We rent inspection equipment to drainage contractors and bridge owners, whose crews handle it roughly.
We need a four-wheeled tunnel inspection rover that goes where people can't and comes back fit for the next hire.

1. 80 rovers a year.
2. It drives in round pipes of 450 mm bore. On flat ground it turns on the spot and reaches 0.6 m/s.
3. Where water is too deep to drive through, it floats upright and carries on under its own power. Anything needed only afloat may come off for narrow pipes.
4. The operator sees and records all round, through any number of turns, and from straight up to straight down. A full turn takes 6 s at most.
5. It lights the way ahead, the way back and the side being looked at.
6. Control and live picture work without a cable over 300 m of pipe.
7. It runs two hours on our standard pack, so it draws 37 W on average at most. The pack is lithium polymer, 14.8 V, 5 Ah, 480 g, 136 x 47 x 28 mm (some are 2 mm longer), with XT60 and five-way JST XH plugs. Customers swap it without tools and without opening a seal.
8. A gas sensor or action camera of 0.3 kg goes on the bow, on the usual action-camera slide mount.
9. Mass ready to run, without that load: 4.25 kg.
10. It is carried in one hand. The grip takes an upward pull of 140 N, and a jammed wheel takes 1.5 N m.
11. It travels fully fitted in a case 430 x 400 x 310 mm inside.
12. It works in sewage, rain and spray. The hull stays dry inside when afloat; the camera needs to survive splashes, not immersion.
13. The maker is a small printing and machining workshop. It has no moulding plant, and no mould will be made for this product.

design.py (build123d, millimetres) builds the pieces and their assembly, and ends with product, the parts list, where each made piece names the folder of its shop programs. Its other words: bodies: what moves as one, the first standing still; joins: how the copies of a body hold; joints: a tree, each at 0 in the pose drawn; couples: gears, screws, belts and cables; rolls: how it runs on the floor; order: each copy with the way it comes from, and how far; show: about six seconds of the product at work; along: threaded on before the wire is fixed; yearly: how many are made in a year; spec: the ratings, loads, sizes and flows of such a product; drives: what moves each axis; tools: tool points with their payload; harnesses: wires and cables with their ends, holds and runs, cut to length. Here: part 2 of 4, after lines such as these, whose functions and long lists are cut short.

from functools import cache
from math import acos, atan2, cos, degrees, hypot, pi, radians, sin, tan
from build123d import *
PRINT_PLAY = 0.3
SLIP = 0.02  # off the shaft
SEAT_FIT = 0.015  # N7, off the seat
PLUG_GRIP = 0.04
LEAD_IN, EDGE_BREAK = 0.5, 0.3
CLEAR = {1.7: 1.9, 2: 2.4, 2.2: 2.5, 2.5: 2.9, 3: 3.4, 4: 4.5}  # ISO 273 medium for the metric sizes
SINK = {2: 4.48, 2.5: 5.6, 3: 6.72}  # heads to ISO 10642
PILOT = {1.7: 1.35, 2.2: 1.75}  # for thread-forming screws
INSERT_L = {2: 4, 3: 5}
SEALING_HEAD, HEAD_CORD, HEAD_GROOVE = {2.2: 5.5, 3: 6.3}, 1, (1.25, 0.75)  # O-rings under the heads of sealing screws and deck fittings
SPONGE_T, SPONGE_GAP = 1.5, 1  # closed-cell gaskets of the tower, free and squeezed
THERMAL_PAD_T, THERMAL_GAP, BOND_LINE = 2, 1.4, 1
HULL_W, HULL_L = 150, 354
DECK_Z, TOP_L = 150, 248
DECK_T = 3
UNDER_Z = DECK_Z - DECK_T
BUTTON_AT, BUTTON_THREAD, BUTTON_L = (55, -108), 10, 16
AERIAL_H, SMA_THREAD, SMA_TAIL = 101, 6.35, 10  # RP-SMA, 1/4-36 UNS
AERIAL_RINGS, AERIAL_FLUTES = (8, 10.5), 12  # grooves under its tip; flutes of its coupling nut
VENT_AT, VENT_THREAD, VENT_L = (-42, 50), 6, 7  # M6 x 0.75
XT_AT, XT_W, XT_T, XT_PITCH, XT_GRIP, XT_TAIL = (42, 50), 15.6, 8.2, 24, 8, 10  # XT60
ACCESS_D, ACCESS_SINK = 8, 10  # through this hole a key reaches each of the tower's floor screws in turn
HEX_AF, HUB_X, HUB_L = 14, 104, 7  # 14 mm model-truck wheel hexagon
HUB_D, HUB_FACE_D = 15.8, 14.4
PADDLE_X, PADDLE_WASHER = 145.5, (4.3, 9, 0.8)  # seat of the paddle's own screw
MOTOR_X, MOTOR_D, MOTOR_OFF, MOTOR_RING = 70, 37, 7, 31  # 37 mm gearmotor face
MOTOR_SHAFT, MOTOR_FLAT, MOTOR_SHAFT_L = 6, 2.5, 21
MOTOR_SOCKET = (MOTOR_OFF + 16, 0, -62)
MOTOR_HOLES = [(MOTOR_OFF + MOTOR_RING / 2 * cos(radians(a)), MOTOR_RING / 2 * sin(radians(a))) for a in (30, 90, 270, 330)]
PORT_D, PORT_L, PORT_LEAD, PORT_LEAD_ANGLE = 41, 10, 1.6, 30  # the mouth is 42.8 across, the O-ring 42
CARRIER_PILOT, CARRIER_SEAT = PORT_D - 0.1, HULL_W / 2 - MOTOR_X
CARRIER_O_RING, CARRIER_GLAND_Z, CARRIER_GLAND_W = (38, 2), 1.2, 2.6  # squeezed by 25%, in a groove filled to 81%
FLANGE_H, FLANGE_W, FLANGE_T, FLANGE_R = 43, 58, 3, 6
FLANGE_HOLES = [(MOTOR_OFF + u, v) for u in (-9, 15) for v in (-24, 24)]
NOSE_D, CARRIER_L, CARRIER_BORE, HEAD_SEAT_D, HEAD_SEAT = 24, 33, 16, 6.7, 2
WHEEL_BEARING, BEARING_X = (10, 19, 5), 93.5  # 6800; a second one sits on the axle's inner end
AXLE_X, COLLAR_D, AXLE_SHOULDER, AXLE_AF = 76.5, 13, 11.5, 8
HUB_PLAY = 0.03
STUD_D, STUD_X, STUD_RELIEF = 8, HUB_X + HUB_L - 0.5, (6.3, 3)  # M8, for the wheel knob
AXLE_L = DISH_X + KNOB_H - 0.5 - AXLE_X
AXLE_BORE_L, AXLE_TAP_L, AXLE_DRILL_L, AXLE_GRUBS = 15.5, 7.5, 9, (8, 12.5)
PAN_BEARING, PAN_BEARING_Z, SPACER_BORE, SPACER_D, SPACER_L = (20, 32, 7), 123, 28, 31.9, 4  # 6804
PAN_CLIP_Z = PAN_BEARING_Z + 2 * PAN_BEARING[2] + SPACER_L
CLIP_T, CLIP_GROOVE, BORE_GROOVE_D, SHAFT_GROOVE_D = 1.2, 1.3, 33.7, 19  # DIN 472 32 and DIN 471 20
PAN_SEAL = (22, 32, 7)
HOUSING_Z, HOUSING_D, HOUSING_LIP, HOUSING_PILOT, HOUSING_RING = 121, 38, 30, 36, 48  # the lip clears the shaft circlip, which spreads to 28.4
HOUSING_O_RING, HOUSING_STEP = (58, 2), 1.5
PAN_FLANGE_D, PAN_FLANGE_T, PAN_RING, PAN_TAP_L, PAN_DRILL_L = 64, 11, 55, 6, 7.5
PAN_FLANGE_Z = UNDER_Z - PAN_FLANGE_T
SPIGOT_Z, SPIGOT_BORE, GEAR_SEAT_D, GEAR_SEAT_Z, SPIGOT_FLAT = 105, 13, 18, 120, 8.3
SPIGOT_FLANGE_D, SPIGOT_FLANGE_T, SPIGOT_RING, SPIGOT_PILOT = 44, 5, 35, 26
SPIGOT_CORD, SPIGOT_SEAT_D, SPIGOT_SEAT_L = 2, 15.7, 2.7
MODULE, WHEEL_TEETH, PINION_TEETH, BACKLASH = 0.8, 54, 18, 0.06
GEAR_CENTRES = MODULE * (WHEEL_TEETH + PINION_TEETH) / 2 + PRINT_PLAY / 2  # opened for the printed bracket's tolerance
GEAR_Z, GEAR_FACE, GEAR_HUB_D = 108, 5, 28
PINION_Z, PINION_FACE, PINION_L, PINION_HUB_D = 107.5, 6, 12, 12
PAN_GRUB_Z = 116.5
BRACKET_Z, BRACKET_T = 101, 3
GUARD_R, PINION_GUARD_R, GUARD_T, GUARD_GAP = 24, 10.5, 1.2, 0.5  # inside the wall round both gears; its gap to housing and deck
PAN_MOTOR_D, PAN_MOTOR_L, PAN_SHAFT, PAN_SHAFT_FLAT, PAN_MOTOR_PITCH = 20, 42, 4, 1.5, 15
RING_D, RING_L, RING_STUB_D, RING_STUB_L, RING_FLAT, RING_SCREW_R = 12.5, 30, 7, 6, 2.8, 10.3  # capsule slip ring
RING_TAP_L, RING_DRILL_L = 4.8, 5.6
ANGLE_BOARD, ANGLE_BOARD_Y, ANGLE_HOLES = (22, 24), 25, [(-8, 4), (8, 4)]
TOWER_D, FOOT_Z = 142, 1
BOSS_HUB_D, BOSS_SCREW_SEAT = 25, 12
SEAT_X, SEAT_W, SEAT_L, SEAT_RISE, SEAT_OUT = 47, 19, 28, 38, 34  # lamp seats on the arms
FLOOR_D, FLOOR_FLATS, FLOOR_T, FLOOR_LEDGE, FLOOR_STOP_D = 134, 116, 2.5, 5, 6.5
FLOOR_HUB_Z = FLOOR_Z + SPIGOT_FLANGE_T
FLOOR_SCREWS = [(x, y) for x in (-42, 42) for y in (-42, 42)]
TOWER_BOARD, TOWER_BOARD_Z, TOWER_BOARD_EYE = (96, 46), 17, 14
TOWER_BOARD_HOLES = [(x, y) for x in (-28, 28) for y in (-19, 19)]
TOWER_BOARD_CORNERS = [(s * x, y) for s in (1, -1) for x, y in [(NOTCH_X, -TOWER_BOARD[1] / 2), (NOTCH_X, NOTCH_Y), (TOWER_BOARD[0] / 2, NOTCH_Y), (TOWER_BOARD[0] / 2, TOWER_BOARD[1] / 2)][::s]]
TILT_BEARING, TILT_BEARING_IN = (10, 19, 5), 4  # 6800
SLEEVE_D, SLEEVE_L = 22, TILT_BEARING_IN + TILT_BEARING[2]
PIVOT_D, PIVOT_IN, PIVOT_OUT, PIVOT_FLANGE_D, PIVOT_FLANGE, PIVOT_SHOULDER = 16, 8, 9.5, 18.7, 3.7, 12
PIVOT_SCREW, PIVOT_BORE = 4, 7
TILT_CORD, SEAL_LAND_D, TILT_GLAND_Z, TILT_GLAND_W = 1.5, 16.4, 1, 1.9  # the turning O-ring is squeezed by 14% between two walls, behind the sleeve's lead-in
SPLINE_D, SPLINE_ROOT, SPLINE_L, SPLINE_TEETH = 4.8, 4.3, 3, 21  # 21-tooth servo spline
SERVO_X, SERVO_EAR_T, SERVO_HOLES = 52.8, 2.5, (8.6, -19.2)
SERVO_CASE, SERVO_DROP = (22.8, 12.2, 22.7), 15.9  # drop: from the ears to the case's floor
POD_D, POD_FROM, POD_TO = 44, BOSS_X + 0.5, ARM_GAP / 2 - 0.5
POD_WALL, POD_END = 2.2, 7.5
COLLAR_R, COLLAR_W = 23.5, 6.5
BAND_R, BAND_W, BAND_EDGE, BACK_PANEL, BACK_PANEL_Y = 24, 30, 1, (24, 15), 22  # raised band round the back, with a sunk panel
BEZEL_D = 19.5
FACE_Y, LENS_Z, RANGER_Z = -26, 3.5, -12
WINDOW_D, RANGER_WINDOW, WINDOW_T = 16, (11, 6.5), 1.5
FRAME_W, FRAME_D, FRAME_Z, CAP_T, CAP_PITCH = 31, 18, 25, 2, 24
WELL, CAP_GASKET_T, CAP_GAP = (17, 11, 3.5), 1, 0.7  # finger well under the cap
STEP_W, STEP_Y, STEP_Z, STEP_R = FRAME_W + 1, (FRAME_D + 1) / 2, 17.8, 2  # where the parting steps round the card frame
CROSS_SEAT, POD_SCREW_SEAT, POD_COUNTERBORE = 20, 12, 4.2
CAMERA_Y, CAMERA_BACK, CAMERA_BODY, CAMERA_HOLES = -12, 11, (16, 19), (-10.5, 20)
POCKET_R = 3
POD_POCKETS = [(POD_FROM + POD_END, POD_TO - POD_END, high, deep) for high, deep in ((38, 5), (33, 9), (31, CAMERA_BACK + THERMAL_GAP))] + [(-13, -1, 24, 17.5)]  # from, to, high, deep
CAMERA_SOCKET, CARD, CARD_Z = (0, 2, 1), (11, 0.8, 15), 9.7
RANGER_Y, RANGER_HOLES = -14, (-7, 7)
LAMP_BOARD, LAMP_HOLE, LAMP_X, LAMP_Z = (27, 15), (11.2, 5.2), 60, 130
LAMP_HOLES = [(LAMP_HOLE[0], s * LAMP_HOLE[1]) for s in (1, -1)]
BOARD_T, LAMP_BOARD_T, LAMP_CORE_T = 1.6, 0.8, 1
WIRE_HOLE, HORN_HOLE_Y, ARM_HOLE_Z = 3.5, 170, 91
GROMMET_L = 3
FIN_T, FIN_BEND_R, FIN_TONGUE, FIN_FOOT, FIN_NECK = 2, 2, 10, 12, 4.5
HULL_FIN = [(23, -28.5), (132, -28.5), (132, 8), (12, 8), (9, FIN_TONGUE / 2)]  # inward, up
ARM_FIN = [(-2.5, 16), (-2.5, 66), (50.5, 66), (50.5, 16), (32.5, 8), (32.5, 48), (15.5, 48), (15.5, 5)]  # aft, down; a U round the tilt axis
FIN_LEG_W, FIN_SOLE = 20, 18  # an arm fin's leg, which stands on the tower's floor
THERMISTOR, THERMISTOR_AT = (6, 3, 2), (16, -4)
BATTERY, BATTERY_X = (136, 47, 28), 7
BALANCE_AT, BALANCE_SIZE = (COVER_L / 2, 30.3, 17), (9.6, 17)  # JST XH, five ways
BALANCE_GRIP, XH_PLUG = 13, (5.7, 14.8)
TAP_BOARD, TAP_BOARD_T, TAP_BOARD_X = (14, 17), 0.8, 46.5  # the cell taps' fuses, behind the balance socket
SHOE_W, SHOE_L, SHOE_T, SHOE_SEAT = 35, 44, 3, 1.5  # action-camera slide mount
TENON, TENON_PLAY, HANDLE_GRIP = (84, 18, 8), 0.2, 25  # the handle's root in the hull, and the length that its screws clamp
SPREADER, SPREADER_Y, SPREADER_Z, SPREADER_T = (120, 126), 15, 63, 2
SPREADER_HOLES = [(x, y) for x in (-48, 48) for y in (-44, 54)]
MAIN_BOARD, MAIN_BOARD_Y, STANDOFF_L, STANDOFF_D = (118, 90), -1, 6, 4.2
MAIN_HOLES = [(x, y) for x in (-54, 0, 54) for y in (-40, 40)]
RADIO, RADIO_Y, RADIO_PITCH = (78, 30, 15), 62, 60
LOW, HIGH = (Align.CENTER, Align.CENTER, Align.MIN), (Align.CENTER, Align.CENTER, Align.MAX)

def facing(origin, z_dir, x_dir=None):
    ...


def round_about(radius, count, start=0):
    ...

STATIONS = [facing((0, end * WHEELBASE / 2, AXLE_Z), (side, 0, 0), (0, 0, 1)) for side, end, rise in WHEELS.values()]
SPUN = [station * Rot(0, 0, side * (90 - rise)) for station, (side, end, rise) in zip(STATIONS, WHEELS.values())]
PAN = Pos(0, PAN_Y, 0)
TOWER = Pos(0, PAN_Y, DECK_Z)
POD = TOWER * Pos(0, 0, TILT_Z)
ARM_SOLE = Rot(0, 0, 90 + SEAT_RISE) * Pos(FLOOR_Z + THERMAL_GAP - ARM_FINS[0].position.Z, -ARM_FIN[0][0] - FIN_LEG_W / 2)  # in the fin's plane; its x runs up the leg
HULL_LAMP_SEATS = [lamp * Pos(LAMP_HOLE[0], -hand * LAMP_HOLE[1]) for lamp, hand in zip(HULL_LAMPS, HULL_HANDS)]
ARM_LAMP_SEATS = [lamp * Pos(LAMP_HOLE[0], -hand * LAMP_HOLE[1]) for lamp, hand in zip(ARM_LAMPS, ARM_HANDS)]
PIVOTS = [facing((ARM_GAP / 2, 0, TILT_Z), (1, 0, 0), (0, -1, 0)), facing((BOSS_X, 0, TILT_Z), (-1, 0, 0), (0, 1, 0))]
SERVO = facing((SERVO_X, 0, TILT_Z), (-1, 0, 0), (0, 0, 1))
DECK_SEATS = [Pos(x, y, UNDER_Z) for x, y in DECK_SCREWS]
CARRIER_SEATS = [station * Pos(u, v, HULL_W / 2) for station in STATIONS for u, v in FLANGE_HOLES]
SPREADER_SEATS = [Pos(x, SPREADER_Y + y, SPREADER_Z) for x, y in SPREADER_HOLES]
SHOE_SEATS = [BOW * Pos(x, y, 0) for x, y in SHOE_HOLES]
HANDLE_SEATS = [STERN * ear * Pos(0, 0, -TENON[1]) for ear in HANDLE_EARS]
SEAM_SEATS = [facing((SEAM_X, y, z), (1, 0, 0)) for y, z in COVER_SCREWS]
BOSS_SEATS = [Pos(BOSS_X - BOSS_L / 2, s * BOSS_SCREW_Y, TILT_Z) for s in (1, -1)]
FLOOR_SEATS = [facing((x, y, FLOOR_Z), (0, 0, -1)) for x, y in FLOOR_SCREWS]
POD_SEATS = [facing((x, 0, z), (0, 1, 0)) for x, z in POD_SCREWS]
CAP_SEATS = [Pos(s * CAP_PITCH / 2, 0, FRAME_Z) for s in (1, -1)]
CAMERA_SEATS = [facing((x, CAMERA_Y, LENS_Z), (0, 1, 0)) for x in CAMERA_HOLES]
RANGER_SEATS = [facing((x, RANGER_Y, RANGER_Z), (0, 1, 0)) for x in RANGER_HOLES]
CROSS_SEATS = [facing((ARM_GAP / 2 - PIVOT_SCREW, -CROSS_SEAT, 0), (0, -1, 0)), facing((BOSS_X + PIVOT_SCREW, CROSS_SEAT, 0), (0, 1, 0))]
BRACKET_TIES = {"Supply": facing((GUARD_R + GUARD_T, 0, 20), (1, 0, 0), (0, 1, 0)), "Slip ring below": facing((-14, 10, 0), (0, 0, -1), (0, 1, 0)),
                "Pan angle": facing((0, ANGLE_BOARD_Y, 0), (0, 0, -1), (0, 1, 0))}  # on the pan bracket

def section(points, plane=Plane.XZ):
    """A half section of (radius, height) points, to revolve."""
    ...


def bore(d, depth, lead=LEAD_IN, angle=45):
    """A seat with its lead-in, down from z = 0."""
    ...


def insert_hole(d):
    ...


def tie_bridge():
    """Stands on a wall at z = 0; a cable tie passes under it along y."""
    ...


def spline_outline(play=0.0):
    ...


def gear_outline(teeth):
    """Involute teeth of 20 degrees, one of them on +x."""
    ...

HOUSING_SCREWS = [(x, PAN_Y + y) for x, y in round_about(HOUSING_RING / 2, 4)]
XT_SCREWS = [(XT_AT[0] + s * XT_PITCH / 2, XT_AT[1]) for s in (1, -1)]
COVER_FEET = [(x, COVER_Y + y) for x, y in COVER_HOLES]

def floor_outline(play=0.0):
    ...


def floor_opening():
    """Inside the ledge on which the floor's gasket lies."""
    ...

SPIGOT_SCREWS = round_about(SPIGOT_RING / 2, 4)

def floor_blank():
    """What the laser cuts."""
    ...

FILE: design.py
def make_tower_floor():
    """Takes the arm lamps' heat out of the tower."""
    with BuildPart() as floor:
        extrude(floor_blank(), amount=FLOOR_T)
        with Locations(*[facing((x, y, 0), (0, 0, -1)) for x, y in FLOOR_SCREWS + SPIGOT_SCREWS]):
            CounterSinkHole(CLEAR[3] / 2, SINK[3] / 2, counter_sink_angle=90)
        with Locations(*TOWER_BOARD_HOLES):
            Hole(STANDOFF_D / 2)
    return floor.part


def make_floor_gasket():
    with BuildPart() as gasket:
        with BuildSketch():
            add(floor_outline())
            add(floor_opening(), mode=Mode.SUBTRACT)
            with Locations(*FLOOR_SCREWS):
                Circle(FLOOR_STOP_D / 2 + 0.1, mode=Mode.SUBTRACT)
        extrude(amount=SPONGE_T)
    return gasket.part


def pivot_blank(bore_d):
    """z = 0 lies in the arm's face, +z runs into the arm."""
    flange, journal, c, e = PIVOT_FLANGE_D / 2, (TILT_BEARING[0] - SLIP) / 2, LEAD_IN, EDGE_BREAK
    with BuildPart() as pivot:
        revolve(section([(bore_d / 2 + c, -PIVOT_IN), (PIVOT_D / 2 - c, -PIVOT_IN), (PIVOT_D / 2, c - PIVOT_IN), (PIVOT_D / 2, 0), (flange - e, 0), (flange, c),
                         (flange, PIVOT_FLANGE), (PIVOT_SHOULDER / 2, PIVOT_FLANGE), (PIVOT_SHOULDER / 2, TILT_BEARING_IN), (journal, TILT_BEARING_IN), (journal, PIVOT_OUT - c),
                         (journal - c, PIVOT_OUT), (bore_d / 2 + c, PIVOT_OUT), (bore_d / 2, PIVOT_OUT - c), (bore_d / 2, c - PIVOT_IN)]), Axis.Z)
        with Locations((0, 0, TILT_GLAND_Z)):  # the O-ring's gland
            add(make_ring(SEAL_LAND_D, SLEEVE_D, TILT_GLAND_W, 0), mode=Mode.SUBTRACT)
        with Locations(facing((0, 0, -PIVOT_SCREW), (1, 0, 0))):  # M2
            Cylinder(1, PIVOT_D, align=LOW, mode=Mode.SUBTRACT)
    return pivot.part


def make_idle_pivot():
    return pivot_blank(PIVOT_BORE)


def make_drive_pivot():
    with BuildPart() as pivot:
        add(pivot_blank(SPLINE_ROOT - 0.1))
        extrude(section(spline_outline(SLIP), Plane.XY), amount=PIVOT_OUT, both=True, mode=Mode.SUBTRACT)
    return pivot.part


# Camera pod

def pod_body():
    """The front shell, before it is cut back to the parting."""
    r, frame = POD_D / 2, (FRAME_W, FRAME_D)
    with BuildPart() as nose:
        with BuildSketch(Plane.XZ.offset(8)):
            with BuildLine():
                Polyline((12.5, LENS_Z), (10.5, -20), (-10.5, -20), (-12.5, LENS_Z))
                TangentArc((-12.5, LENS_Z), (12.5, LENS_Z), tangent=(-2, LENS_Z + 20))
            make_face()
            fillet(vertices().group_by(Axis.Y)[0], 2.5)
        extrude(amount=-FACE_Y - 8)
        fillet(edges().group_by(Axis.Y)[0], 1.5)
    with BuildPart() as room:
        with BuildSketch(Plane.YZ.offset(POD_FROM + POD_END)):
            Circle(r - POD_WALL)
            with Locations((CAMERA_Y, 0)):
                Rectangle(r, POD_D, align=(Align.MAX, Align.CENTER), mode=Mode.SUBTRACT)
        extrude(amount=POD_TO - POD_FROM - 2 * POD_END)
        with Locations((0, RANGER_Y, RANGER_Z)):
            Box(19.6, 8, 7.6, align=(Align.CENTER, Align.MIN, Align.CENTER))
        with Locations((0, 0, STEP_Z)):  # the card's guide reaches down to its socket
            Box(CARD[0] + 4, 4, 5, align=LOW, mode=Mode.SUBTRACT)
    with BuildPart() as pod:
        with BuildSketch(Plane.YZ.offset(POD_FROM)):
            Circle(r)
        extrude(amount=POD_TO - POD_FROM)
        with BuildSketch(Plane.YZ.offset(POD_TO)):  # collar, with a lug for the cross screw
            Circle(COLLAR_R)
            with Locations((0, 5)):
                Rectangle(60, 30, align=(Align.CENTER, Align.MIN), mode=Mode.SUBTRACT)
            with Locations((-r, 0)):
                RectangleRounded(5, 10, 1)
        extrude(amount=-COLLAR_W)
        add(nose.part)
        with Locations(facing((0, FACE_Y + 1, LENS_Z), (0, 1, 0), (1, 0, 0))):  # mound that blends the lens into the barrel
            Cone(11, 16.5, 13, align=LOW)
        with Locations(facing((0, FACE_Y, LENS_Z), (0, -1, 0))):
            add(make_ring(WINDOW_D + 1.5, BEZEL_D, 0.5, 0))
        with BuildSketch():  # frame of the card slot
            RectangleRounded(*frame, 1.5)
        extrude(amount=FRAME_Z)
        with BuildSketch():  # pad below
            RectangleRounded(26, 20, 2)
        extrude(amount=-r - 2)
        add(room.part, mode=Mode.SUBTRACT)
        Cylinder(PIVOT_D / 2, 80, rotation=(0, 90, 0), mode=Mode.SUBTRACT)
        with Locations(facing((0, FACE_Y, LENS_Z), (0, -1, 0))):
            add(bore(WINDOW_D + PRINT_PLAY, WINDOW_T + 0.5), mode=Mode.SUBTRACT)
            Cylinder(6.7, 15, align=HIGH, mode=Mode.SUBTRACT)
        for (w, h), depth in (([v + PRINT_PLAY for v in RANGER_WINDOW], WINDOW_T + 0.5), ((9, 4.5), 15)):
            with BuildSketch(Plane.XZ.offset(-FACE_Y)):
                with Locations((0, RANGER_Z)):
                    SlotOverall(w, h)
            extrude(amount=-depth, mode=Mode.SUBTRACT)
        with Locations((0, 0, FRAME_Z)):
            Box(*WELL, align=HIGH, mode=Mode.SUBTRACT)
            Box(CARD[0] + 0.5, CARD[1] + 0.4, 16, mode=Mode.SUBTRACT)  # microSD, 11 wide
        for depth, flare in ((WELL[2], 2.4), (WELL[2] + 2, 0)):  # funnel
            with BuildSketch(Plane.XY.offset(FRAME_Z - depth)):
                Rectangle(CARD[0] + 0.5 + flare, CARD[1] + 0.4 + flare)
        loft(mode=Mode.SUBTRACT)
        with Locations(CROSS_SEATS[0] * Pos(0, 0, 8)):
            CounterBoreHole(CLEAR[2] / 2, POD_COUNTERBORE / 2, 8, CROSS_SEAT + 8)
    return pod.part


def pod_front_side(play=0.0):
    """All that lies ahead of the parting, which steps round the card frame."""
    with BuildPart() as side:
        Box(80, 40, 80, align=(Align.CENTER, Align.MAX, Align.CENTER))
        with BuildSketch(Plane.XZ):
            with Locations((0, STEP_Z - play)):
                RectangleRounded(STEP_W + 2 * play, 15, STEP_R, align=(Align.CENTER, Align.MIN))
        extrude(amount=-STEP_Y - play)
    return side.part


def make_pod_front():
    with BuildPart() as front:
        add(pod_body())
        add(pod_front_side(), mode=Mode.INTERSECT)
        with Locations(*POD_SEATS):
            add(insert_hole(2), mode=Mode.SUBTRACT)
        with Locations(*CAP_SEATS):
            add(bore(3, INSERT_L[2] + 0.2, 0.3), mode=Mode.SUBTRACT)
        with Locations(*CAMERA_SEATS, *RANGER_SEATS):
            Hole(PILOT[1.7] / 2, 5.5)
    return front.part


def make_pod_back():
    """The camera's heat sink."""
    r, band, c = POD_D / 2, BAND_W / 2, BAND_EDGE
    with BuildPart() as back:
        revolve(section([(POD_FROM, PIVOT_D / 2), (POD_FROM, r), (-band, r), (-band, BAND_R - c), (c - band, BAND_R), (band - c, BAND_R), (band, BAND_R - c), (band, r),
                         (POD_TO - COLLAR_W, r), (POD_TO - COLLAR_W, COLLAR_R), (POD_TO, COLLAR_R), (POD_TO, PIVOT_D / 2)]), Axis.X)
        add(pod_front_side(PRINT_PLAY), mode=Mode.SUBTRACT)
        for start, end, high, deep in POD_POCKETS:
            with BuildSketch(Plane.XZ):
                with Locations(((start + end) / 2, 0)):
                    RectangleRounded(end - start, high, POCKET_R)
            extrude(amount=-deep, mode=Mode.SUBTRACT)
        with BuildSketch(Plane.XZ.offset(-BACK_PANEL_Y)):
            RectangleRounded(*BACK_PANEL, STEP_R)
        extrude(amount=-5, mode=Mode.SUBTRACT)
        with Locations(*[seat * Pos(0, 0, POD_SCREW_SEAT + 12) for seat in POD_SEATS], CROSS_SEATS[1] * Pos(0, 0, 12)):
            CounterBoreHole(CLEAR[2] / 2, POD_COUNTERBORE / 2, 12)
    return back.part


def make_cap_gasket():
    with BuildPart() as gasket:
        with BuildSketch():
            RectangleRounded(FRAME_W, FRAME_D, 1.5)
            RectangleRounded(*WELL[:2], 0.5, mode=Mode.SUBTRACT)
            with GridLocations(CAP_PITCH, 0, 2, 1):
                Circle(CLEAR[2] / 2, mode=Mode.SUBTRACT)
        extrude(amount=CAP_GASKET_T)
    return gasket.part


def make_card_cap():
    with BuildPart() as cap:
        with BuildSketch():
            RectangleRounded(FRAME_W + 2, FRAME_D + 1, 2)
        extrude(amount=CAP_T)
        chamfer(edges().group_by(Axis.Z)[-1], 0.5)
        with BuildSketch():  # lip, which stands on the well's floor and sets the gasket's squeeze
            Rectangle(WELL[0] - 0.4, WELL[1] - 0.4)
            Rectangle(WELL[0] - 3, WELL[1] - 3, mode=Mode.SUBTRACT)
        extrude(amount=-WELL[2] - CAP_GAP)
        Box(WELL[0] - 1, 3, CAP_GAP, align=HIGH)  # rib that keeps the card in its socket
        with Locations((CAP_PITCH / 2, 0, CAP_T), (-CAP_PITCH / 2, 0, CAP_T)):
            CounterSinkHole(CLEAR[2] / 2, SINK[2] / 2, counter_sink_angle=90)
    return cap.part


def make_lens_window():
    with BuildPart() as window:
        Cylinder(WINDOW_D / 2, WINDOW_T, align=LOW)
    return window.part


def make_ranger_window():
    with BuildPart() as window:
        with BuildSketch():
            SlotOverall(*RANGER_WINDOW)
        extrude(amount=WINDOW_T)
    return window.part


def make_antenna():
    top = AERIAL_H - 2
    with BuildPart() as antenna:
        revolve(section([(SMA_THREAD / 2, 0), (4.6, 0), (4.6, 9), (4.1, 9.5), (4.6, 10), (4.6, 30), (3.5, top), (0, top), (0, 7), (SMA_THREAD / 2, 7)]), Axis.Z)
        fillet(edges().group_by(Axis.Z)[-1], 2.5)
        with Locations((0, -4.6, 23)):
            Box(2.5, 4, 9, mode=Mode.SUBTRACT)
        for height, root in [(19.5, 8.4), *[(top - under, 6.7) for under in AERIAL_RINGS]]:  # seam of the knuckle, and the rings
            with Locations((0, 0, height)):
                add(make_ring(root, 10, 0.6, 0), mode=Mode.SUBTRACT)
        with PolarLocations(4.8, AERIAL_FLUTES):
            Cylinder(0.6, 7, align=LOW, mode=Mode.SUBTRACT)
    return antenna.part


def make_battery():
    with BuildPart() as battery:
        Box(*BATTERY, align=LOW)
        fillet(edges(), 1.5)
    return battery.part


# Wheel drive, about z

def flange_corners():
    """Centres of the carrier flange's rounded corners; its lower ones follow the hull's rake."""
    top, low, side = MOTOR_OFF + FLANGE_H / 2 - FLANGE_R, MOTOR_OFF - FLANGE_H / 2 + FLANGE_R, FLANGE_W / 2 - FLANGE_R
    return [(top, -side), (top, side), (FLANGE_HOLES[0][0], side), (low, side - 9), (low, 9 - side), (FLANGE_HOLES[0][0], -side)]


def make_carrier():
    """z = 0 lies on the gearbox's face."""
    face = CARRIER_SEAT + FLANGE_T
    with BuildPart() as carrier:
        with Locations((MOTOR_OFF, 0)):
            Cylinder(CARRIER_PILOT / 2, CARRIER_SEAT, align=LOW)
        with Locations((MOTOR_OFF, 0, CARRIER_GLAND_Z)):  # the O-ring's gland; the land ahead of it centres the carrier before the ring meets the port
            add(make_ring(CARRIER_O_RING[0], PORT_D, CARRIER_GLAND_W, 0), mode=Mode.SUBTRACT)
        chamfer(edges().group_by(Axis.Z)[0], EDGE_BREAK)
        with BuildSketch(Plane.XY.offset(CARRIER_SEAT)):
            Polygon(*flange_corners(), align=None)
            offset(amount=FLANGE_R)
        extrude(amount=FLANGE_T)
        Cylinder(NOSE_D / 2, CARRIER_L, align=LOW)
        chamfer(edges().group_by(Axis.Z)[-1], LEAD_IN)
        Hole(CARRIER_BORE / 2)
        with Locations((0, 0, CARRIER_L)):
            add(bore(WHEEL_BEARING[1] - SEAT_FIT, MOTOR_X + CARRIER_L - BEARING_X), mode=Mode.SUBTRACT)
        add(bore(WHEEL_BEARING[1] + SLIP, AXLE_X + WHEEL_BEARING[2] - MOTOR_X), rotation=(180, 0, 0), mode=Mode.SUBTRACT)  # F7, so that it slides over the inner bearing
        with Locations(*[(u, v, face) for u, v in MOTOR_HOLES]):
            CounterBoreHole(CLEAR[3] / 2, HEAD_SEAT_D / 2, HEAD_SEAT)
        with Locations(*[(u, v, face) for u, v in FLANGE_HOLES]):
            CounterSinkHole(CLEAR[3] / 2, SINK[3] / 2, counter_sink_angle=90)
    return carrier.part


def make_axle():
    inner, seat, stud, journal, c = WHEEL_BEARING[2], BEARING_X - AXLE_X, STUD_X - AXLE_X, (WHEEL_BEARING[0] - SLIP) / 2, LEAD_IN
    collar, shoulder, relief, thread = COLLAR_D / 2, AXLE_SHOULDER / 2, STUD_RELIEF[0] / 2, stud + STUD_RELIEF[1]
    with BuildPart() as axle:
        revolve(section([(0, 0), (journal - c, 0), (journal, c), (journal, inner), (shoulder, inner), (collar, inner + 1), (collar, seat - 1), (shoulder, seat), (journal, seat), (journal, stud - 1),
                         (journal - c, stud), (relief, stud), (relief, thread), (STUD_D / 2, thread), (STUD_D / 2, AXLE_L - 0.8), (STUD_D / 2 - 0.8, AXLE_L), (0, AXLE_L)]), Axis.Z)
        add(bore(MOTOR_SHAFT, AXLE_BORE_L), rotation=(180, 0, 0), mode=Mode.SUBTRACT)
        with Locations((0, 0, AXLE_L)):  # M4, for the paddle's screw
            Hole(2, AXLE_TAP_L)
            Hole(3.3 / 2, AXLE_DRILL_L)
        with Locations((0, 0, stud)):
            with PolarLocations(AXLE_AF / 2 + 2, 2):
                Box(4, 10, STUD_X - HUB_X, align=HIGH, mode=Mode.SUBTRACT)
        with Locations(*[facing((0, 0, z), (1, 0, 0)) for z in AXLE_GRUBS]):  # M3
            Cylinder(1.5, COLLAR_D, align=LOW, mode=Mode.SUBTRACT)
    return axle.part


def make_hub():
    c = (HUB_D - HUB_FACE_D) / 2
    with BuildPart() as hub:
        with BuildSketch():
            RegularPolygon(HEX_AF / 2, 6, major_radius=False)
        extrude(amount=HUB_L)
        revolve(section([(0, 0), (HUB_FACE_D / 2, 0), (HUB_D / 2, c), (HUB_D / 2, HUB_L - c), (HUB_FACE_D / 2, HUB_L), (0, HUB_L)]), Axis.Z, mode=Mode.INTERSECT)
        with BuildSketch():
            Circle(WHEEL_BEARING[0] / 2 + HUB_PLAY)
            Rectangle(HEX_AF, AXLE_AF + 2 * HUB_PLAY, mode=Mode.INTERSECT)
        extrude(amount=HUB_L, mode=Mode.SUBTRACT)
        with Locations(facing((0, 0, HUB_L / 2), (0, 1, 0))):  # M3
            Cylinder(1.5, HEX_AF, align=LOW, mode=Mode.SUBTRACT)
    return hub.part


def make_wheel_motor():
    with BuildPart() as motor:
        with Locations((MOTOR_OFF, 0, 0)):
            Cylinder(MOTOR_D / 2, 24, align=HIGH)  # gearbox
            Cylinder(17.25, 55, align=HIGH)  # can
            Cylinder(16, 67.5, align=HIGH)  # encoder cap
        Cylinder(6, 6, align=LOW)
        Cylinder(MOTOR_SHAFT / 2 + 0.03, 12, mode=Mode.SUBTRACT)
        with Locations(*MOTOR_HOLES):
            Hole(1.5, 5)
        with Locations(MOTOR_SOCKET):  # JST PH, six ways
            Box(6, 16, 5.5, align=(Align.MAX, Align.CENTER, Align.CENTER))
    return motor.part


def flatted_shaft(d, flat, length, inside):
    with BuildPart() as shaft:
        with Locations((0, 0, -inside)):
            Cylinder((d - SLIP) / 2, length + inside, align=LOW)
        chamfer(edges().group_by(Axis.Z)[-1], 0.3)
        with Locations((flat, 0, length)):
            Box(d, d, length - 7, align=(Align.MIN, Align.CENTER, Align.MAX), mode=Mode.SUBTRACT)
    return shaft.part


def make_wheel_motor_shaft():
    return flatted_shaft(MOTOR_SHAFT, MOTOR_FLAT, MOTOR_SHAFT_L, 5.9)


# Pan drive, about z

def make_pan_housing():
    z = lambda height: height - HOUSING_Z
    r, top, step, land, c = PAN_BEARING[1] / 2, z(DECK_Z), z(UNDER_Z - HOUSING_STEP), HOUSING_O_RING[0] / 2, LEAD_IN
    with BuildPart() as housing:
        revolve(section([(HOUSING_LIP / 2, 0), (HOUSING_D / 2 - c, 0), (HOUSING_D / 2, c), (HOUSING_D / 2, z(PAN_FLANGE_Z)), (PAN_FLANGE_D / 2 - c, z(PAN_FLANGE_Z)), (PAN_FLANGE_D / 2, z(PAN_FLANGE_Z) + c),
                         (PAN_FLANGE_D / 2, step - c), (PAN_FLANGE_D / 2 - c, step), (land, step), (land, z(UNDER_Z)), (HOUSING_PILOT / 2, z(UNDER_Z)),
                         (HOUSING_PILOT / 2, top - c), (HOUSING_PILOT / 2 - c, top), (r + c, top), (r, top - 1), (r, z(PAN_BEARING_Z)), (HOUSING_LIP / 2, z(PAN_BEARING_Z))]), Axis.Z)
        with Locations((0, 0, z(PAN_CLIP_Z))):
            Cylinder(BORE_GROOVE_D / 2, CLIP_GROOVE, align=LOW, mode=Mode.SUBTRACT)
        with Locations(*[(x, y, z(UNDER_Z)) for x, y in round_about(HOUSING_RING / 2, 4)], *[(x, y, z(PAN_FLANGE_Z)) for x, y in round_about(PAN_RING / 2, 4, 45)]):  # M3, blind
            Hole(1.5, PAN_TAP_L)
            Hole(1.25, PAN_DRILL_L)
    return housing.part


def make_pan_spacer():
    return make_ring(SPACER_BORE, SPACER_D, SPACER_L)


def make_pan_spigot():
    z = lambda height: height - SPIGOT_Z
    foot, journal, c = z(DECK_Z + FOOT_Z), (PAN_BEARING[0] - SLIP) / 2, LEAD_IN
    floor, top, flange, pilot, land = foot + FLOOR_T, z(DECK_Z + FLOOR_HUB_Z), SPIGOT_FLANGE_D / 2, SPIGOT_PILOT / 2, PAN_SEAL[0] / 2
    with BuildPart() as spigot:
        revolve(section([(SPIGOT_BORE / 2, 0), (GEAR_SEAT_D / 2 - c, 0), ((GEAR_SEAT_D - SLIP) / 2, c), ((GEAR_SEAT_D - SLIP) / 2, z(GEAR_SEAT_Z)), (journal - c, z(GEAR_SEAT_Z)), (journal, z(GEAR_SEAT_Z) + c),
                         (journal, z(PAN_CLIP_Z)), (land - 0.3, z(PAN_CLIP_Z)), (land, z(PAN_CLIP_Z) + 1), (land, foot), (pilot - c, foot), (pilot, foot + c), (pilot, floor),
                         (flange - c, floor), (flange, floor + c), (flange, top - c), (flange - c, top), (SPIGOT_BORE / 2, top)]), Axis.Z)
        with Locations((0, 0, z(PAN_BEARING_Z) - CLIP_GROOVE)):
            add(make_ring(SHAFT_GROOVE_D, PAN_SEAL[0], CLIP_GROOVE, 0), mode=Mode.SUBTRACT)
        with Locations(facing((SPIGOT_FLAT, 0, z(PAN_GRUB_Z)), (1, 0, 0))):  # seat for the gear's set screw
            Cylinder(2.5, 3, align=LOW, mode=Mode.SUBTRACT)
        with Locations((0, 0, top)):  # seat of the O-ring round the slip ring
            add(bore(SPIGOT_SEAT_D, SPIGOT_SEAT_L), mode=Mode.SUBTRACT)
            with PolarLocations(RING_SCREW_R, 3):  # M2, blind
                Hole(1, RING_TAP_L)
                Hole(0.8, RING_DRILL_L)
        with Locations(*SPIGOT_SCREWS):  # M3
            Hole(1.5)
    return spigot.part


def make_pan_wheel():
    length = GEAR_SEAT_Z - GEAR_Z
    with BuildPart() as wheel:
        extrude(gear_outline(WHEEL_TEETH), amount=GEAR_FACE)
        Cylinder(GEAR_HUB_D / 2, length, align=LOW)
        chamfer(edges().group_by(Axis.Z)[-1], LEAD_IN)
        with Locations((0, 0, length)):
            add(bore(GEAR_SEAT_D, length, 0.3), mode=Mode.SUBTRACT)
        with Locations(facing((0, 0, PAN_GRUB_Z - GEAR_Z), (1, 0, 0))):  # M4
            Cylinder(2, GEAR_HUB_D, align=LOW, mode=Mode.SUBTRACT)
    return wheel.part


def make_pan_pinion():
    with BuildPart() as pinion:
        extrude(gear_outline(PINION_TEETH), amount=PINION_FACE)
        Cylinder(PINION_HUB_D / 2, PINION_L, align=LOW)
        chamfer(edges().group_by(Axis.Z)[-1], LEAD_IN)
        add(bore(PAN_SHAFT, PINION_L), rotation=(180, 0, 0), mode=Mode.SUBTRACT)
        with Locations(facing((0, 0, PAN_GRUB_Z - PINION_Z), (1, 0, 0))):  # M3
            Cylinder(1.5, PINION_HUB_D, align=LOW, mode=Mode.SUBTRACT)
    return pinion.part


def make_pan_bracket():
    top, dog = PAN_FLANGE_Z - BRACKET_Z, DECK_Z + FLOOR_HUB_Z - RING_L - 1 - BRACKET_Z
    with BuildPart() as guard:  # shuts both gears in, from the floor up to the housing's flange and the deck
        with BuildSketch():
            for wall, mode in ((GUARD_T, Mode.ADD), (0, Mode.SUBTRACT)):
                Circle(GUARD_R + wall, mode=mode)
                with Locations((0, -GEAR_CENTRES)):
                    Circle(PINION_GUARD_R + wall, mode=mode)
        extrude(amount=UNDER_Z - GUARD_GAP - BRACKET_Z)
        with Locations((0, 0, top - GUARD_GAP)):
            Cylinder(PAN_FLANGE_D / 2 + GUARD_GAP, PAN_FLANGE_T, align=LOW, mode=Mode.SUBTRACT)
        with Locations((0, ANGLE_BOARD_Y, BRACKET_T)):  # the angle board slides in under the teeth
            Box(ANGLE_BOARD[0] + 2 * PRINT_PLAY, ANGLE_BOARD[1], BOARD_T + 2, align=LOW, mode=Mode.SUBTRACT)
        with Locations(facing((0, -GEAR_CENTRES, PAN_GRUB_Z - BRACKET_Z), (0, -1, 0))):  # for the pinion's set screw and its key
            Cylinder(2, 2 * PINION_GUARD_R, align=LOW, mode=Mode.SUBTRACT)
    with BuildPart() as bracket:
        with BuildSketch():
            Circle(PAN_RING / 2 + 4.5)
            with Locations((0, -GEAR_CENTRES)):
                Circle(PAN_MOTOR_D / 2 + 2)
            with Locations((0, ANGLE_BOARD_Y)):
                RectangleRounded(ANGLE_BOARD[0] + 2, ANGLE_BOARD[1], 2)
        extrude(amount=BRACKET_T)
        with BuildSketch():  # legs, whose toes centre on the housing's flange
            with PolarLocations(PAN_RING / 2 + 2, 4, 45):
                SlotOverall(12, 8)
        extrude(amount=top + 3)
        with Locations((0, 0, top + 3)):
            add(bore(PAN_FLANGE_D + PRINT_PLAY, 3), mode=Mode.SUBTRACT)
        add(guard.part)
        with Locations(*BRACKET_TIES.values()):
            add(tie_bridge())
        with PolarLocations(PAN_RING / 2, 4, 45):
            Hole(CLEAR[3] / 2)
        Cylinder(SPIGOT_BORE / 2 - 1, dog, align=LOW)  # dog that holds the slip ring's stub by its flat
        with Locations((0, 0, dog)):
            add(bore(RING_STUB_D + 2 * PRINT_PLAY, dog), mode=Mode.SUBTRACT)
        with Locations((RING_FLAT + PRINT_PLAY / 2, 0, dog - 1)):
            Box(1.2, 6, 4, align=(Align.MIN, Align.CENTER, Align.MAX))
        add(bore(RING_STUB_D + 2 * PRINT_PLAY, 2, 1.5), rotation=(180, 0, 0), mode=Mode.SUBTRACT)
        with Locations((0, -GEAR_CENTRES)):
            add(bore(7 + PRINT_PLAY, BRACKET_T), rotation=(180, 0, 0), mode=Mode.SUBTRACT)
            with GridLocations(PAN_MOTOR_PITCH, 0, 2, 1):
                Hole(CLEAR[2.5] / 2, BRACKET_T)
        with Locations(*[(x, ANGLE_BOARD_Y + y, BRACKET_T) for x, y in ANGLE_HOLES]):
            Cylinder(2.8, 6, align=HIGH)
            Hole(PILOT[2.2] / 2, 6)
    return bracket.part


def make_pan_motor():
    with BuildPart() as motor:
        Cylinder(PAN_MOTOR_D / 2, PAN_MOTOR_L, align=HIGH)
        with Locations((0, 10, -PAN_MOTOR_L), (0, -10, -PAN_MOTOR_L)):  # flats of the can
            Box(PAN_MOTOR_D, 4.6, 25, align=LOW, mode=Mode.SUBTRACT)
        Cylinder(3.5, 1.5, align=LOW)
        Cylinder(PAN_SHAFT / 2 + 0.03, 10, mode=Mode.SUBTRACT)
        with GridLocations(PAN_MOTOR_PITCH, 0, 2, 1):
            Hole(1.25, 4)
    return motor.part


def make_pan_motor_shaft():
    return flatted_shaft(PAN_SHAFT, PAN_SHAFT_FLAT, 18, 4.9)


def make_slip_ring():
    with BuildPart() as capsule:
        Cylinder(12.5, 2, align=LOW)
        Cylinder(RING_D / 2, RING_L, align=HIGH)
        with Locations((0, 0, -RING_L)):
            Hole(RING_STUB_D / 2 + 0.05, 20.1)
        with PolarLocations(RING_SCREW_R, 3):
            Hole(CLEAR[2] / 2)
    return capsule.part


def make_slip_ring_core():
    with BuildPart() as core:
        Cylinder(RING_STUB_D / 2, RING_STUB_L + 20, align=LOW)
        with Locations((RING_FLAT, 0, 0)):
            Box(2, RING_STUB_D, RING_STUB_L - 1, align=(Align.MIN, Align.CENTER, Align.MIN), mode=Mode.SUBTRACT)
    return core.part

# Tilt drive, about z

def make_tilt_sleeve():
    """Gives bearing and O-ring a bored seat in the printed arm."""
    r, outer, c = (TILT_BEARING[1] - SEAT_FIT) / 2, SLEEVE_D / 2, LEAD_IN
    with BuildPart() as sleeve:
        revolve(section([(r + c, 0), (outer, 0), (outer, SLEEVE_L - c), (outer - c, SLEEVE_L), (r, SLEEVE_L), (r, 1)]), Axis.Z)
    return sleeve.part


# Bought units of tower and pod

def make_tilt_servo():
    """z = 0 lies under the ears."""
    with BuildPart() as case:
        with Locations((sum(SERVO_HOLES) / 2, 0, -SERVO_DROP)):
            Box(*SERVO_CASE, align=LOW)
        with Locations((sum(SERVO_HOLES) / 2, 0, 0)):
            Box(32.3, SERVO_CASE[1], SERVO_EAR_T, align=LOW)
        Cylinder(5.8, 10.8, align=LOW)
        with Locations((-6.6, 0, 0)):
            Cylinder(2.8, 10, align=LOW)
        with Locations((0, 0, 10.8)):
            Hole(SPLINE_D / 2 + 0.05, 4.1)
        with Locations(*[(u, 0) for u in SERVO_HOLES]):
            Hole(1)
    return case.part


def make_tilt_servo_output():
    with BuildPart() as output:
        Cylinder(SPLINE_D / 2 + 0.01, 4, align=HIGH)
        extrude(section(spline_outline(), Plane.XY), amount=SPLINE_L, dir=(0, 0, 1))
    return output.part


def make_camera():
    with BuildPart() as camera:
        with BuildSketch(Plane.XZ.offset(-CAMERA_Y)):  # sensor board
            with Locations((sum(CAMERA_HOLES) / 2, LENS_Z)):
                RectangleRounded(35.5, 19, 2)
            with Locations(*[(x, LENS_Z) for x in CAMERA_HOLES]):
                Circle(CLEAR[1.7] / 2, mode=Mode.SUBTRACT)
        extrude(amount=-BOARD_T)
        with Locations((CAMERA_SOCKET[0], CAMERA_BACK, LENS_Z)):  # recorder and encoder
            Box(CAMERA_BODY[0], CAMERA_BACK - CAMERA_Y - 1, CAMERA_BODY[1], align=(Align.MIN, Align.MAX, Align.CENTER))
        with Locations((0, 0, STEP_Z - 0.4)):  # push-push card socket
            Box(14, 3, 10, align=HIGH)
        with Locations((0, 0, CARD_Z)):
            Box(CARD[0] + 0.1, CARD[1] + 0.1, CARD[2], align=LOW, mode=Mode.SUBTRACT)
        with Locations(facing((0, CAMERA_Y, LENS_Z), (0, -1, 0))):  # lens
            Cylinder(6.5, 11.5, align=LOW)
            with Locations((0, 0, 11.5)):
                Cone(3.5, 5.5, 1.2, align=HIGH, mode=Mode.SUBTRACT)
            with Locations((0, 0, 6.3)):
                Sphere(5)
    return camera.part


def make_memory_card():  # microSD
    with BuildPart() as card:
        Box(*CARD, align=LOW)
    return card.part


def make_rangefinder():
    with BuildPart() as ranger:
        with BuildSketch(Plane.XZ):
            RectangleRounded(19, 7, 1)
            with Locations(*[(x, 0) for x in RANGER_HOLES]):
                Circle(CLEAR[1.7] / 2, mode=Mode.SUBTRACT)
        extrude(amount=-1)
        with BuildSketch(Plane.XZ):
            SlotOverall(8.6, 4.1)
        extrude(amount=9.5)
        with Locations(*[facing((s * 2.1, -9.5, 0), (0, -1, 0)) for s in (1, -1)]):  # emitter and receiver
            Hole(1.4, 1)
    return ranger.part


# Bought units of deck and hull

def make_radio():
    with BuildPart() as radio:
        with BuildSketch():
            RectangleRounded(*RADIO[:2], 3)
        extrude(amount=RADIO[2])
        with Locations((0, 7, RADIO[2])):  # cooling grooves
            with GridLocations(0, 3, 1, 4):
                Box(RADIO[0] - 10, 1.5, 4, mode=Mode.SUBTRACT)
        with GridLocations(RADIO_PITCH, 0, 2, 1):
            Hole(1.5, 5)
    return radio.part


def spreader_outline():
    with BuildSketch() as outline:
        RectangleRounded(*SPREADER, 5)
        with Locations(*SPREADER_HOLES, *[(s * RADIO_PITCH / 2, RADIO_Y - SPREADER_Y) for s in (1, -1)]):
            Circle(CLEAR[3] / 2, mode=Mode.SUBTRACT)
        with Locations(*[(x, y + MAIN_BOARD_Y - SPREADER_Y) for x, y in MAIN_HOLES]):
            Circle(STANDOFF_D / 2, mode=Mode.SUBTRACT)
    return outline.sketch


def make_heat_spreader():
    with BuildPart() as spreader:
        extrude(spreader_outline(), amount=SPREADER_T)
    return spreader.part


def fin_outline(blade, start, sole=None):
    """The blade, with its tongue from x = start, and an arm fin's leg from sole upward."""
    with BuildSketch() as outline:
        Polygon((start, FIN_TONGUE / 2), (start, -FIN_TONGUE / 2), (FIN_NECK, -FIN_TONGUE / 2), *blade, align=None)
        fillet(vertices().filter_by(lambda v: v.X > 2 * FIN_NECK), 5)
        if sole is not None:
            with Locations(ARM_SOLE * Pos(sole, 0)):
                Rectangle(50 - sole, FIN_LEG_W, align=(Align.MIN, Align.CENTER))
    return outline.sketch


def fin_foot(length, width, hand):
    """A bent foot, whose outer face is x = 0."""
    with BuildPart() as foot:
        with BuildSketch(Plane.XZ):
            add(section([(0, 0), (FIN_NECK, 0), (FIN_NECK, hand * FIN_T), (FIN_T, hand * FIN_T), (FIN_T, hand * length), (0, hand * length)], Plane.XY))
            fillet(vertices().sort_by_distance((0, 0))[0], FIN_BEND_R + FIN_T)
            fillet(vertices().sort_by_distance((FIN_T, hand * FIN_T))[0], FIN_BEND_R)
        extrude(amount=width / 2, both=True)
    return foot.part


def lamp_fin(blade, hand, leg=False):
    """The lamp's core lies on its foot. A hull fin gives the heat to the side wall, an arm fin by its leg to the tower's floor."""
    with BuildPart() as fin:
        extrude(fin_outline(blade, FIN_NECK - 0.1, FIN_NECK - 0.1 if leg else None), amount=FIN_T, dir=(0, 0, hand))
        add(fin_foot(FIN_FOOT, FIN_TONGUE, hand))
        if leg:
            add(ARM_SOLE * fin_foot(FIN_SOLE, FIN_LEG_W, hand))
    return fin.part


ARM_BLADE = [(aft * cos(radians(SEAT_RISE)) + down * sin(radians(SEAT_RISE)), aft * sin(radians(SEAT_RISE)) - down * cos(radians(SEAT_RISE))) for aft, down in ARM_FIN] + [(FIN_NECK, FIN_TONGUE / 2)]


def make_left_hull_fin():
    return lamp_fin(HULL_FIN, -1)


def make_right_hull_fin():
    return lamp_fin(HULL_FIN, 1)


def make_left_arm_fin():
    return lamp_fin(ARM_BLADE, -1, leg=True)


def make_right_arm_fin():
    return lamp_fin(ARM_BLADE, 1, leg=True)


def make_gap_pad():
    with BuildPart() as pad:
        Box(76, 10, STANDOFF_L - SPREADER_T + 0.5, align=LOW)
    return pad.part


def make_thermal_pad(length, width):
    with BuildPart() as pad:
        Box(length, width, THERMAL_PAD_T, align=LOW)
    return pad.part


def make_thermistor():
    with BuildPart() as bead:
        Box(*THERMISTOR)
        fillet(edges().filter_by(Axis.Z), 0.8)
    return bead.part


def make_floor_standoff():
    with BuildPart() as standoff:
        Cylinder(STANDOFF_D / 2, TOWER_BOARD_Z - FOOT_Z, align=HIGH)
        Hole(1.5, 6.5)
    return standoff.part


def head_groove(d):
    """For an O-ring round a shank of d, under a head that stands on z = 0."""
    return make_ring(d, d + 2 * HEAD_GROOVE[0], HEAD_GROOVE[1], 0)


def make_power_button():
    with BuildPart() as button:
        Cylinder(6.6, 1.4, align=LOW)
        Cylinder(5.5, 4, align=LOW)
        fillet(edges().group_by(Axis.Z)[-1], 0.8)
        Cylinder(BUTTON_THREAD / 2, 10, align=HIGH)
        Cylinder(4, BUTTON_L, align=HIGH)
        add(head_groove(BUTTON_THREAD), mode=Mode.SUBTRACT)
    return button.part


def make_vent():
    with BuildPart() as vent:
        with BuildSketch():
            RegularPolygon(5, 6, major_radius=False)
        extrude(amount=2.5)
        Cylinder(4.8, 4.5, align=LOW)
        fillet(edges().group_by(Axis.Z)[-1], 1)
        Cylinder(VENT_THREAD / 2, VENT_L, align=HIGH)
        add(head_groove(VENT_THREAD), mode=Mode.SUBTRACT)
        with Locations((0, 0, 3)):
            Cylinder(1.5, VENT_L + 3, align=HIGH, mode=Mode.SUBTRACT)
    return vent.part


def make_grommet():
    grip = WIRE_HOLE / 2 + 0.15
    with BuildPart() as grommet:
        revolve(section([(1, 0.8), (2.1, 0.8), (2.5, 0), (grip, 0), (grip, LEAD_IN - GROMMET_L), (grip - LEAD_IN, -GROMMET_L), (1, -GROMMET_L)]), Axis.Z)
    return grommet.part


def make_access_plug():
    """z = 0 lies under the deck; its barb springs out into the countersink."""
    grip, barb = ACCESS_D / 2 + 0.4, ACCESS_SINK / 2
    with BuildPart() as plug:
        revolve(section([(0, -1.5), (6, -1.5), (6, 0), (grip, 0), (grip, DECK_T - 1), (barb, DECK_T - 0.4), (grip, DECK_T), (0, DECK_T)]), Axis.Z)
    return plug.part


def make_antenna_socket():
    """z = 0 lies under the deck."""
    with BuildPart() as socket:
        with BuildSketch():
            RegularPolygon(9.5 / 2, 6, major_radius=False, rotation=30)
        extrude(amount=-2)
        Cylinder(SMA_THREAD / 2, 11, align=LOW)
        Cylinder(1.6, SMA_TAIL, align=HIGH)
        add(head_groove(SMA_THREAD), rotation=(180, 0, 0), mode=Mode.SUBTRACT)
    return socket.part


def xt_outline(less=0.0):
    """The XT60's keyed section."""
    with BuildSketch() as outline:
        Rectangle(XT_W - less, XT_T - less)
        chamfer(vertices().group_by(Axis.X)[-1], 2.2 - less / 3)
        fillet(vertices().group_by(Axis.X)[0], 0.8)
    return outline.sketch


def make_power_socket():
    """z = 0 lies under the deck."""
    with BuildPart() as socket:
        with BuildSketch():
            RectangleRounded(XT_PITCH + 6, 12, 3)
            with GridLocations(XT_PITCH, 0, 2, 1):
                Circle(1.25, mode=Mode.SUBTRACT)
        extrude(amount=-5)
        extrude(xt_outline(), amount=DECK_T)
        extrude(xt_outline(), amount=-XT_TAIL)
        extrude(xt_outline(2), amount=4.5, both=True, mode=Mode.SUBTRACT)
    return socket.part


def make_power_plug():
    with BuildPart() as plug:
        extrude(xt_outline(), amount=XT_GRIP)
        extrude(xt_outline(2 - PLUG_GRIP), amount=-7)
        with Locations((-1, XT_T / 2, XT_GRIP / 2), (-1, -XT_T / 2, XT_GRIP / 2)):  # finger grips
            Box(11, 1, 6, mode=Mode.SUBTRACT)
    return plug.part


def make_balance_socket():
    with BuildPart() as socket:
        with Locations((3, 0, 0)):
            Box(10.5, *BALANCE_SIZE, align=(Align.MAX, Align.CENTER, Align.CENTER))
            Box(11, *XH_PLUG, mode=Mode.SUBTRACT)
    return socket.part


def make_balance_plug():
    with BuildPart() as plug:
        Box(BALANCE_GRIP, BALANCE_SIZE[0] - 1, BALANCE_SIZE[1], align=(Align.MIN, Align.CENTER, Align.CENTER))
        chamfer(edges().group_by(Axis.X)[-1], 1)
        Box(10, XH_PLUG[0] + PLUG_GRIP, XH_PLUG[1] + PLUG_GRIP)
    return plug.part


# Circuit boards, bare

def bare_board(size, holes, d, thickness=BOARD_T):
    with BuildPart() as board:
        with BuildSketch():
            RectangleRounded(*size, 2)
            for hole in holes:
                with Locations(hole):
                    Circle(d / 2, mode=Mode.SUBTRACT)
        extrude(amount=thickness)
    return board.part


def make_main_board():
    return bare_board(MAIN_BOARD, MAIN_HOLES, 3.2)


def make_tower_board():
    with BuildPart() as board:
        with BuildSketch():
            Polygon(*TOWER_BOARD_CORNERS, align=None)
            fillet(vertices(), 2)
        extrude(amount=BOARD_T)
        with Locations(*TOWER_BOARD_HOLES):
            Hole(3.2 / 2)
        Hole(TOWER_BOARD_EYE / 2)
    return board.part


def make_angle_board():
    return bare_board(ANGLE_BOARD, ANGLE_HOLES, CLEAR[2.2])


def make_tap_board():
    return bare_board(TAP_BOARD, [], 0, TAP_BOARD_T)


def make_lamp_board():
    return bare_board(LAMP_BOARD, LAMP_HOLES, CLEAR[1.7], LAMP_BOARD_T)


def make_lamp_core():
    return bare_board(LAMP_BOARD, LAMP_HOLES, CLEAR[1.7], LAMP_CORE_T)


# Standard parts

def make_ring(inner, outer, length, edge=0.3):
    with BuildPart() as ring:
        Cylinder(outer / 2, length, align=LOW)
        if edge:
            chamfer(edges().filter_by(GeomType.CIRCLE), edge)
        Hole(inner / 2)
    return ring.part


def make_bearing(d, outer, width):
    """Inner and outer ring."""
    return make_ring(d, d + 0.32 * (outer - d), width, 0), make_ring(d + 0.32 * (outer - d) + 0.1, outer, width)


def make_lip_seal(d, outer, width):
    """Its closed face lies on z = 0."""
    r, room = d / 2, (outer - d) / 2
    shape = [(0, 0), (0.92, 0), (1, 0.1), (1, 0.9), (0.92, 1), (0.72, 1), (0.72, 0.3), (0.38, 0.3), (0.42, 0.9), (0.2, 0.9), (0, 0.72), (0, 0.62), (0.15, 0.25), (0, 0.12)]
    with BuildPart() as seal:
        revolve(section([(r + a * room, b * width) for a, b in shape]), Axis.Z)
    return seal.part


@cache
def make_o_ring(d, cord):
    with BuildPart() as ring:
        Torus((d + cord) / 2, cord / 2)
    return ring.part


def make_circlip(inner, outer, lug_r):
    with BuildPart() as clip:
        with BuildSketch():
            Circle(outer / 2)
            Circle(inner / 2, mode=Mode.SUBTRACT)
            with Locations((lug_r, 3.6), (lug_r, -3.6)):
                Circle(1.9)
                Circle(0.9, mode=Mode.SUBTRACT)
            Rectangle(outer, 4, align=(Align.MIN, Align.CENTER), mode=Mode.SUBTRACT)
        extrude(amount=CLIP_T)
    return clip.part


def make_nut(d, flats, height):
    with BuildPart() as nut:
        with BuildSketch():
            RegularPolygon(flats / 2, 6, major_radius=False)
            Circle(d / 2, mode=Mode.SUBTRACT)
        extrude(amount=height)
    return nut.part


@cache
def make_insert(d):
    with BuildPart() as insert:
        Cylinder((d + 1) / 2, INSERT_L[d], align=HIGH)
        Hole(d / 2)
    return insert.part


@cache
def make_screw(name, sealing=False):
    """A screw by its standard name, such as ISO4762 M3x8; a sealing screw has a groove under its head."""
    kind, size = name.split()
    d, length = map(float, size.lstrip("M").split("x"))
    r, cap = d / 2, {2: 3.8, 2.5: 4.5, 3: 5.5, 4: 7}.get(d, 0) / 2
    rim = SEALING_HEAD[d] / 2 if sealing else 0.95 * d
    pan = [(r, 0), (rim, 0), (rim, 0.48 * d), (0.64 * d, 0.83 * d)]
    head, key = {"ISO4762": ([(r, 0), (cap, 0), (cap, 0.9 * d), (cap - 0.1 * d, d)], d - 0.5),
                 "ISO7380": ([(r, 0), (0.95 * d, 0), (0.95 * d, 0.1 * d), (0.75 * d, 0.36 * d), (0.45 * d, 0.55 * d)], d - 1),
                 "ISO10642": ([(r, -0.62 * d), (1.12 * d, 0)], 0.65 * d),
                 "ISO4026": ([(r, 0)], d / 2),
                 "ISO7045": (pan, 0), "TAPPING": (pan, 0)}[kind]
    top, point = head[-1][1], (0.1 * d, 0.8 * d) if kind == "TAPPING" else (0.38 * d, 0.12 * d)
    with BuildPart() as screw:
        revolve(section([(0, -length), (point[0], -length), (r, point[1] - length), *head, (0, top)]), Axis.Z)
        with BuildSketch(Plane.XY.offset(top)):
            if key:
                RegularPolygon(key / 2, 6, major_radius=False)
            else:
                Rectangle(d, 0.22 * d)
                Rectangle(0.22 * d, d)
        extrude(amount=-0.4 * d, mode=Mode.SUBTRACT)
        if sealing:
            add(head_groove(d), mode=Mode.SUBTRACT)
    return screw.part


DOWN, OUTWARD = Rot(180, 0, 0), Rot(0, 90, 0)
PINION = PAN * Pos(0, -GEAR_CENTRES, 0) * Rot(0, 0, -90)
SCREWS = {  # name: standard, places; those in metal threads are set with medium threadlocker, but for the card cap's and the paddles'
    "Deck screw": ("ISO10642 M3x8", [seat * Pos(0, 0, DECK_T) for seat in DECK_SEATS]),
    "Carrier screw": ("ISO10642 M3x8", [seat * Pos(0, 0, FLANGE_T) for seat in CARRIER_SEATS]),
    "Motor screw": ("ISO7045 M3x10", [station * Pos(u, v, HULL_W / 2 + FLANGE_T - HEAD_SEAT) for station in STATIONS for u, v in MOTOR_HOLES]),
    "Axle set screw": ("ISO4026 M3x4", [wheel * Pos(MOTOR_FLAT + 4, 0, AXLE_X + z) * OUTWARD for wheel in SPUN for z in AXLE_GRUBS]),
    "Hub set screw": ("ISO4026 M3x3", [wheel * Pos(AXLE_AF / 2 + 3, 0, HUB_X + HUB_L / 2) * OUTWARD for wheel in SPUN]),
    "Paddle screw": ("ISO4762 M4x30", [wheel * Pos(0, 0, PADDLE_X + PADDLE_WASHER[2]) for wheel in SPUN]),
    "Spreader screw": ("ISO7380 M3x6", [seat * Pos(0, 0, SPREADER_T) for seat in SPREADER_SEATS]),
    "Radio screw": ("ISO7380 M3x6", [Pos(s * RADIO_PITCH / 2, RADIO_Y, SPREADER_Z) * DOWN for s in (1, -1)]),
    "Main board screw": ("ISO7380 M3x6", [Pos(x, MAIN_BOARD_Y + y, SPREADER_Z + STANDOFF_L + BOARD_T) for x, y in MAIN_HOLES]),
    "Shoe screw": ("ISO7380 M3x6", [seat * Pos(0, 0, SHOE_T - SHOE_SEAT) for seat in SHOE_SEATS]),
    "Handle screw": ("ISO4762 M3x30", [seat * Pos(0, 0, HANDLE_GRIP) for seat in HANDLE_SEATS]),
    "Lamp screw": ("TAPPING 1.7x6", [seat * Pos(0, 0, LAMP_CORE_T + LAMP_BOARD_T) for seat in HULL_LAMP_SEATS + [TOWER * seat for seat in ARM_LAMP_SEATS]]),
    "Housing screw": ("ISO10642 M3x8", [Pos(x, y, DECK_Z) for x, y in HOUSING_SCREWS]),
    "Socket screw": ("ISO10642 M2.5x8", [Pos(x, y, DECK_Z) for x, y in XT_SCREWS]),
    "Battery cover screw": ("TAPPING 2.2x9.5", [Pos(x, y, UNDER_Z) * DOWN for x, y in COVER_FEET]),
    "Pan wheel set screw": ("ISO4026 M4x5", [PAN * Pos(SPIGOT_FLAT + 5, 0, PAN_GRUB_Z) * OUTWARD]),
    "Pinion set screw": ("ISO4026 M3x4", [PINION * Pos(PAN_SHAFT_FLAT + 4, 0, PAN_GRUB_Z) * OUTWARD]),
    "Pan motor screw": ("ISO4762 M2.5x6", [PAN * Pos(s * PAN_MOTOR_PITCH / 2, -GEAR_CENTRES, BRACKET_Z + BRACKET_T) for s in (1, -1)]),
    "Bracket screw": ("ISO4762 M3x40", [PAN * Pos(x, y, BRACKET_Z) * DOWN for x, y in round_about(PAN_RING / 2, 4, 45)]),
    "Angle board screw": ("TAPPING 2.2x6.5", [PAN * Pos(x, ANGLE_BOARD_Y + y, BRACKET_Z + BRACKET_T + BOARD_T) for x, y in ANGLE_HOLES]),
    "Spigot screw": ("ISO10642 M3x8", [TOWER * Pos(x, y, FOOT_Z) * DOWN for x, y in SPIGOT_SCREWS]),
    "Slip ring screw": ("ISO4762 M2x6", [TOWER * Pos(x, y, FLOOR_HUB_Z + 2) for x, y in round_about(RING_SCREW_R, 3)]),
    "Tower board screw": ("ISO7380 M3x6", [TOWER * Pos(x, y, TOWER_BOARD_Z + BOARD_T) for x, y in TOWER_BOARD_HOLES]),
    "Floor screw": ("ISO10642 M3x8", [TOWER * seat * Pos(0, 0, FLOOR_T) for seat in FLOOR_SEATS]),
    "Tower cover screw": ("ISO4762 M2x6", [TOWER * seat * Pos(0, 0, 2) for seat in SEAM_SEATS]),
    "Boss screw": ("ISO4762 M2x16", [TOWER * seat * Pos(0, 0, BOSS_SCREW_SEAT) for seat in BOSS_SEATS]),
    "Servo screw": ("TAPPING 1.7x6", [TOWER * SERVO * Pos(u, 0, 0) * DOWN for u in SERVO_HOLES]),
    "Pod screw": ("ISO4762 M2x16", [POD * seat * Pos(0, 0, POD_SCREW_SEAT) for seat in POD_SEATS]),
    "Cross screw": ("ISO4762 M2x16", [POD * seat for seat in CROSS_SEATS]),
    "Cap screw": ("ISO10642 M2x6", [POD * seat * Pos(0, 0, CAP_GAP + CAP_T) for seat in CAP_SEATS]),
    "Camera screw": ("TAPPING 1.7x6", [POD * seat * Pos(0, 0, BOARD_T) for seat in CAMERA_SEATS] + [POD * seat * Pos(0, 0, 1) for seat in RANGER_SEATS]),
}
SEALING = {"Motor screw": 3, "Battery cover screw": 2.2}  # these pass from the wet side to the dry


def screws(name):
    standard, places = SCREWS[name]
    return [place * make_screw(standard, name in SEALING) for place in places]


def head_ring(place, d):
    return place * Pos(0, 0, HEAD_GROOVE[1] / 2) * make_o_ring(d, HEAD_CORD)


def head_rings(name):
    return [head_ring(place, SEALING[name]) for place in SCREWS[name][1]]


if __name__ == "__main__":
    on_wheels = lambda x, piece: [wheel * Pos(0, 0, x) * piece for wheel in SPUN]
    on_stations = lambda x, piece, up=0: [station * Pos(up, 0, x) * piece for station in STATIONS]
    on_pivots = lambda z, piece: [TOWER * pivot * Pos(0, 0, z) * piece for pivot in PIVOTS]
    wheel_inner, wheel_outer = make_bearing(*WHEEL_BEARING)
    pan_inner, pan_outer = make_bearing(*PAN_BEARING)
    tilt_inner, tilt_outer = make_bearing(*TILT_BEARING)
    pan_seats = [PAN * Pos(0, 0, z) for z in (PAN_BEARING_Z, PAN_CLIP_Z - PAN_BEARING[2])]
    lamp_board, standoff = make_lamp_board(), make_ring(3, STANDOFF_D, STANDOFF_L, 0)
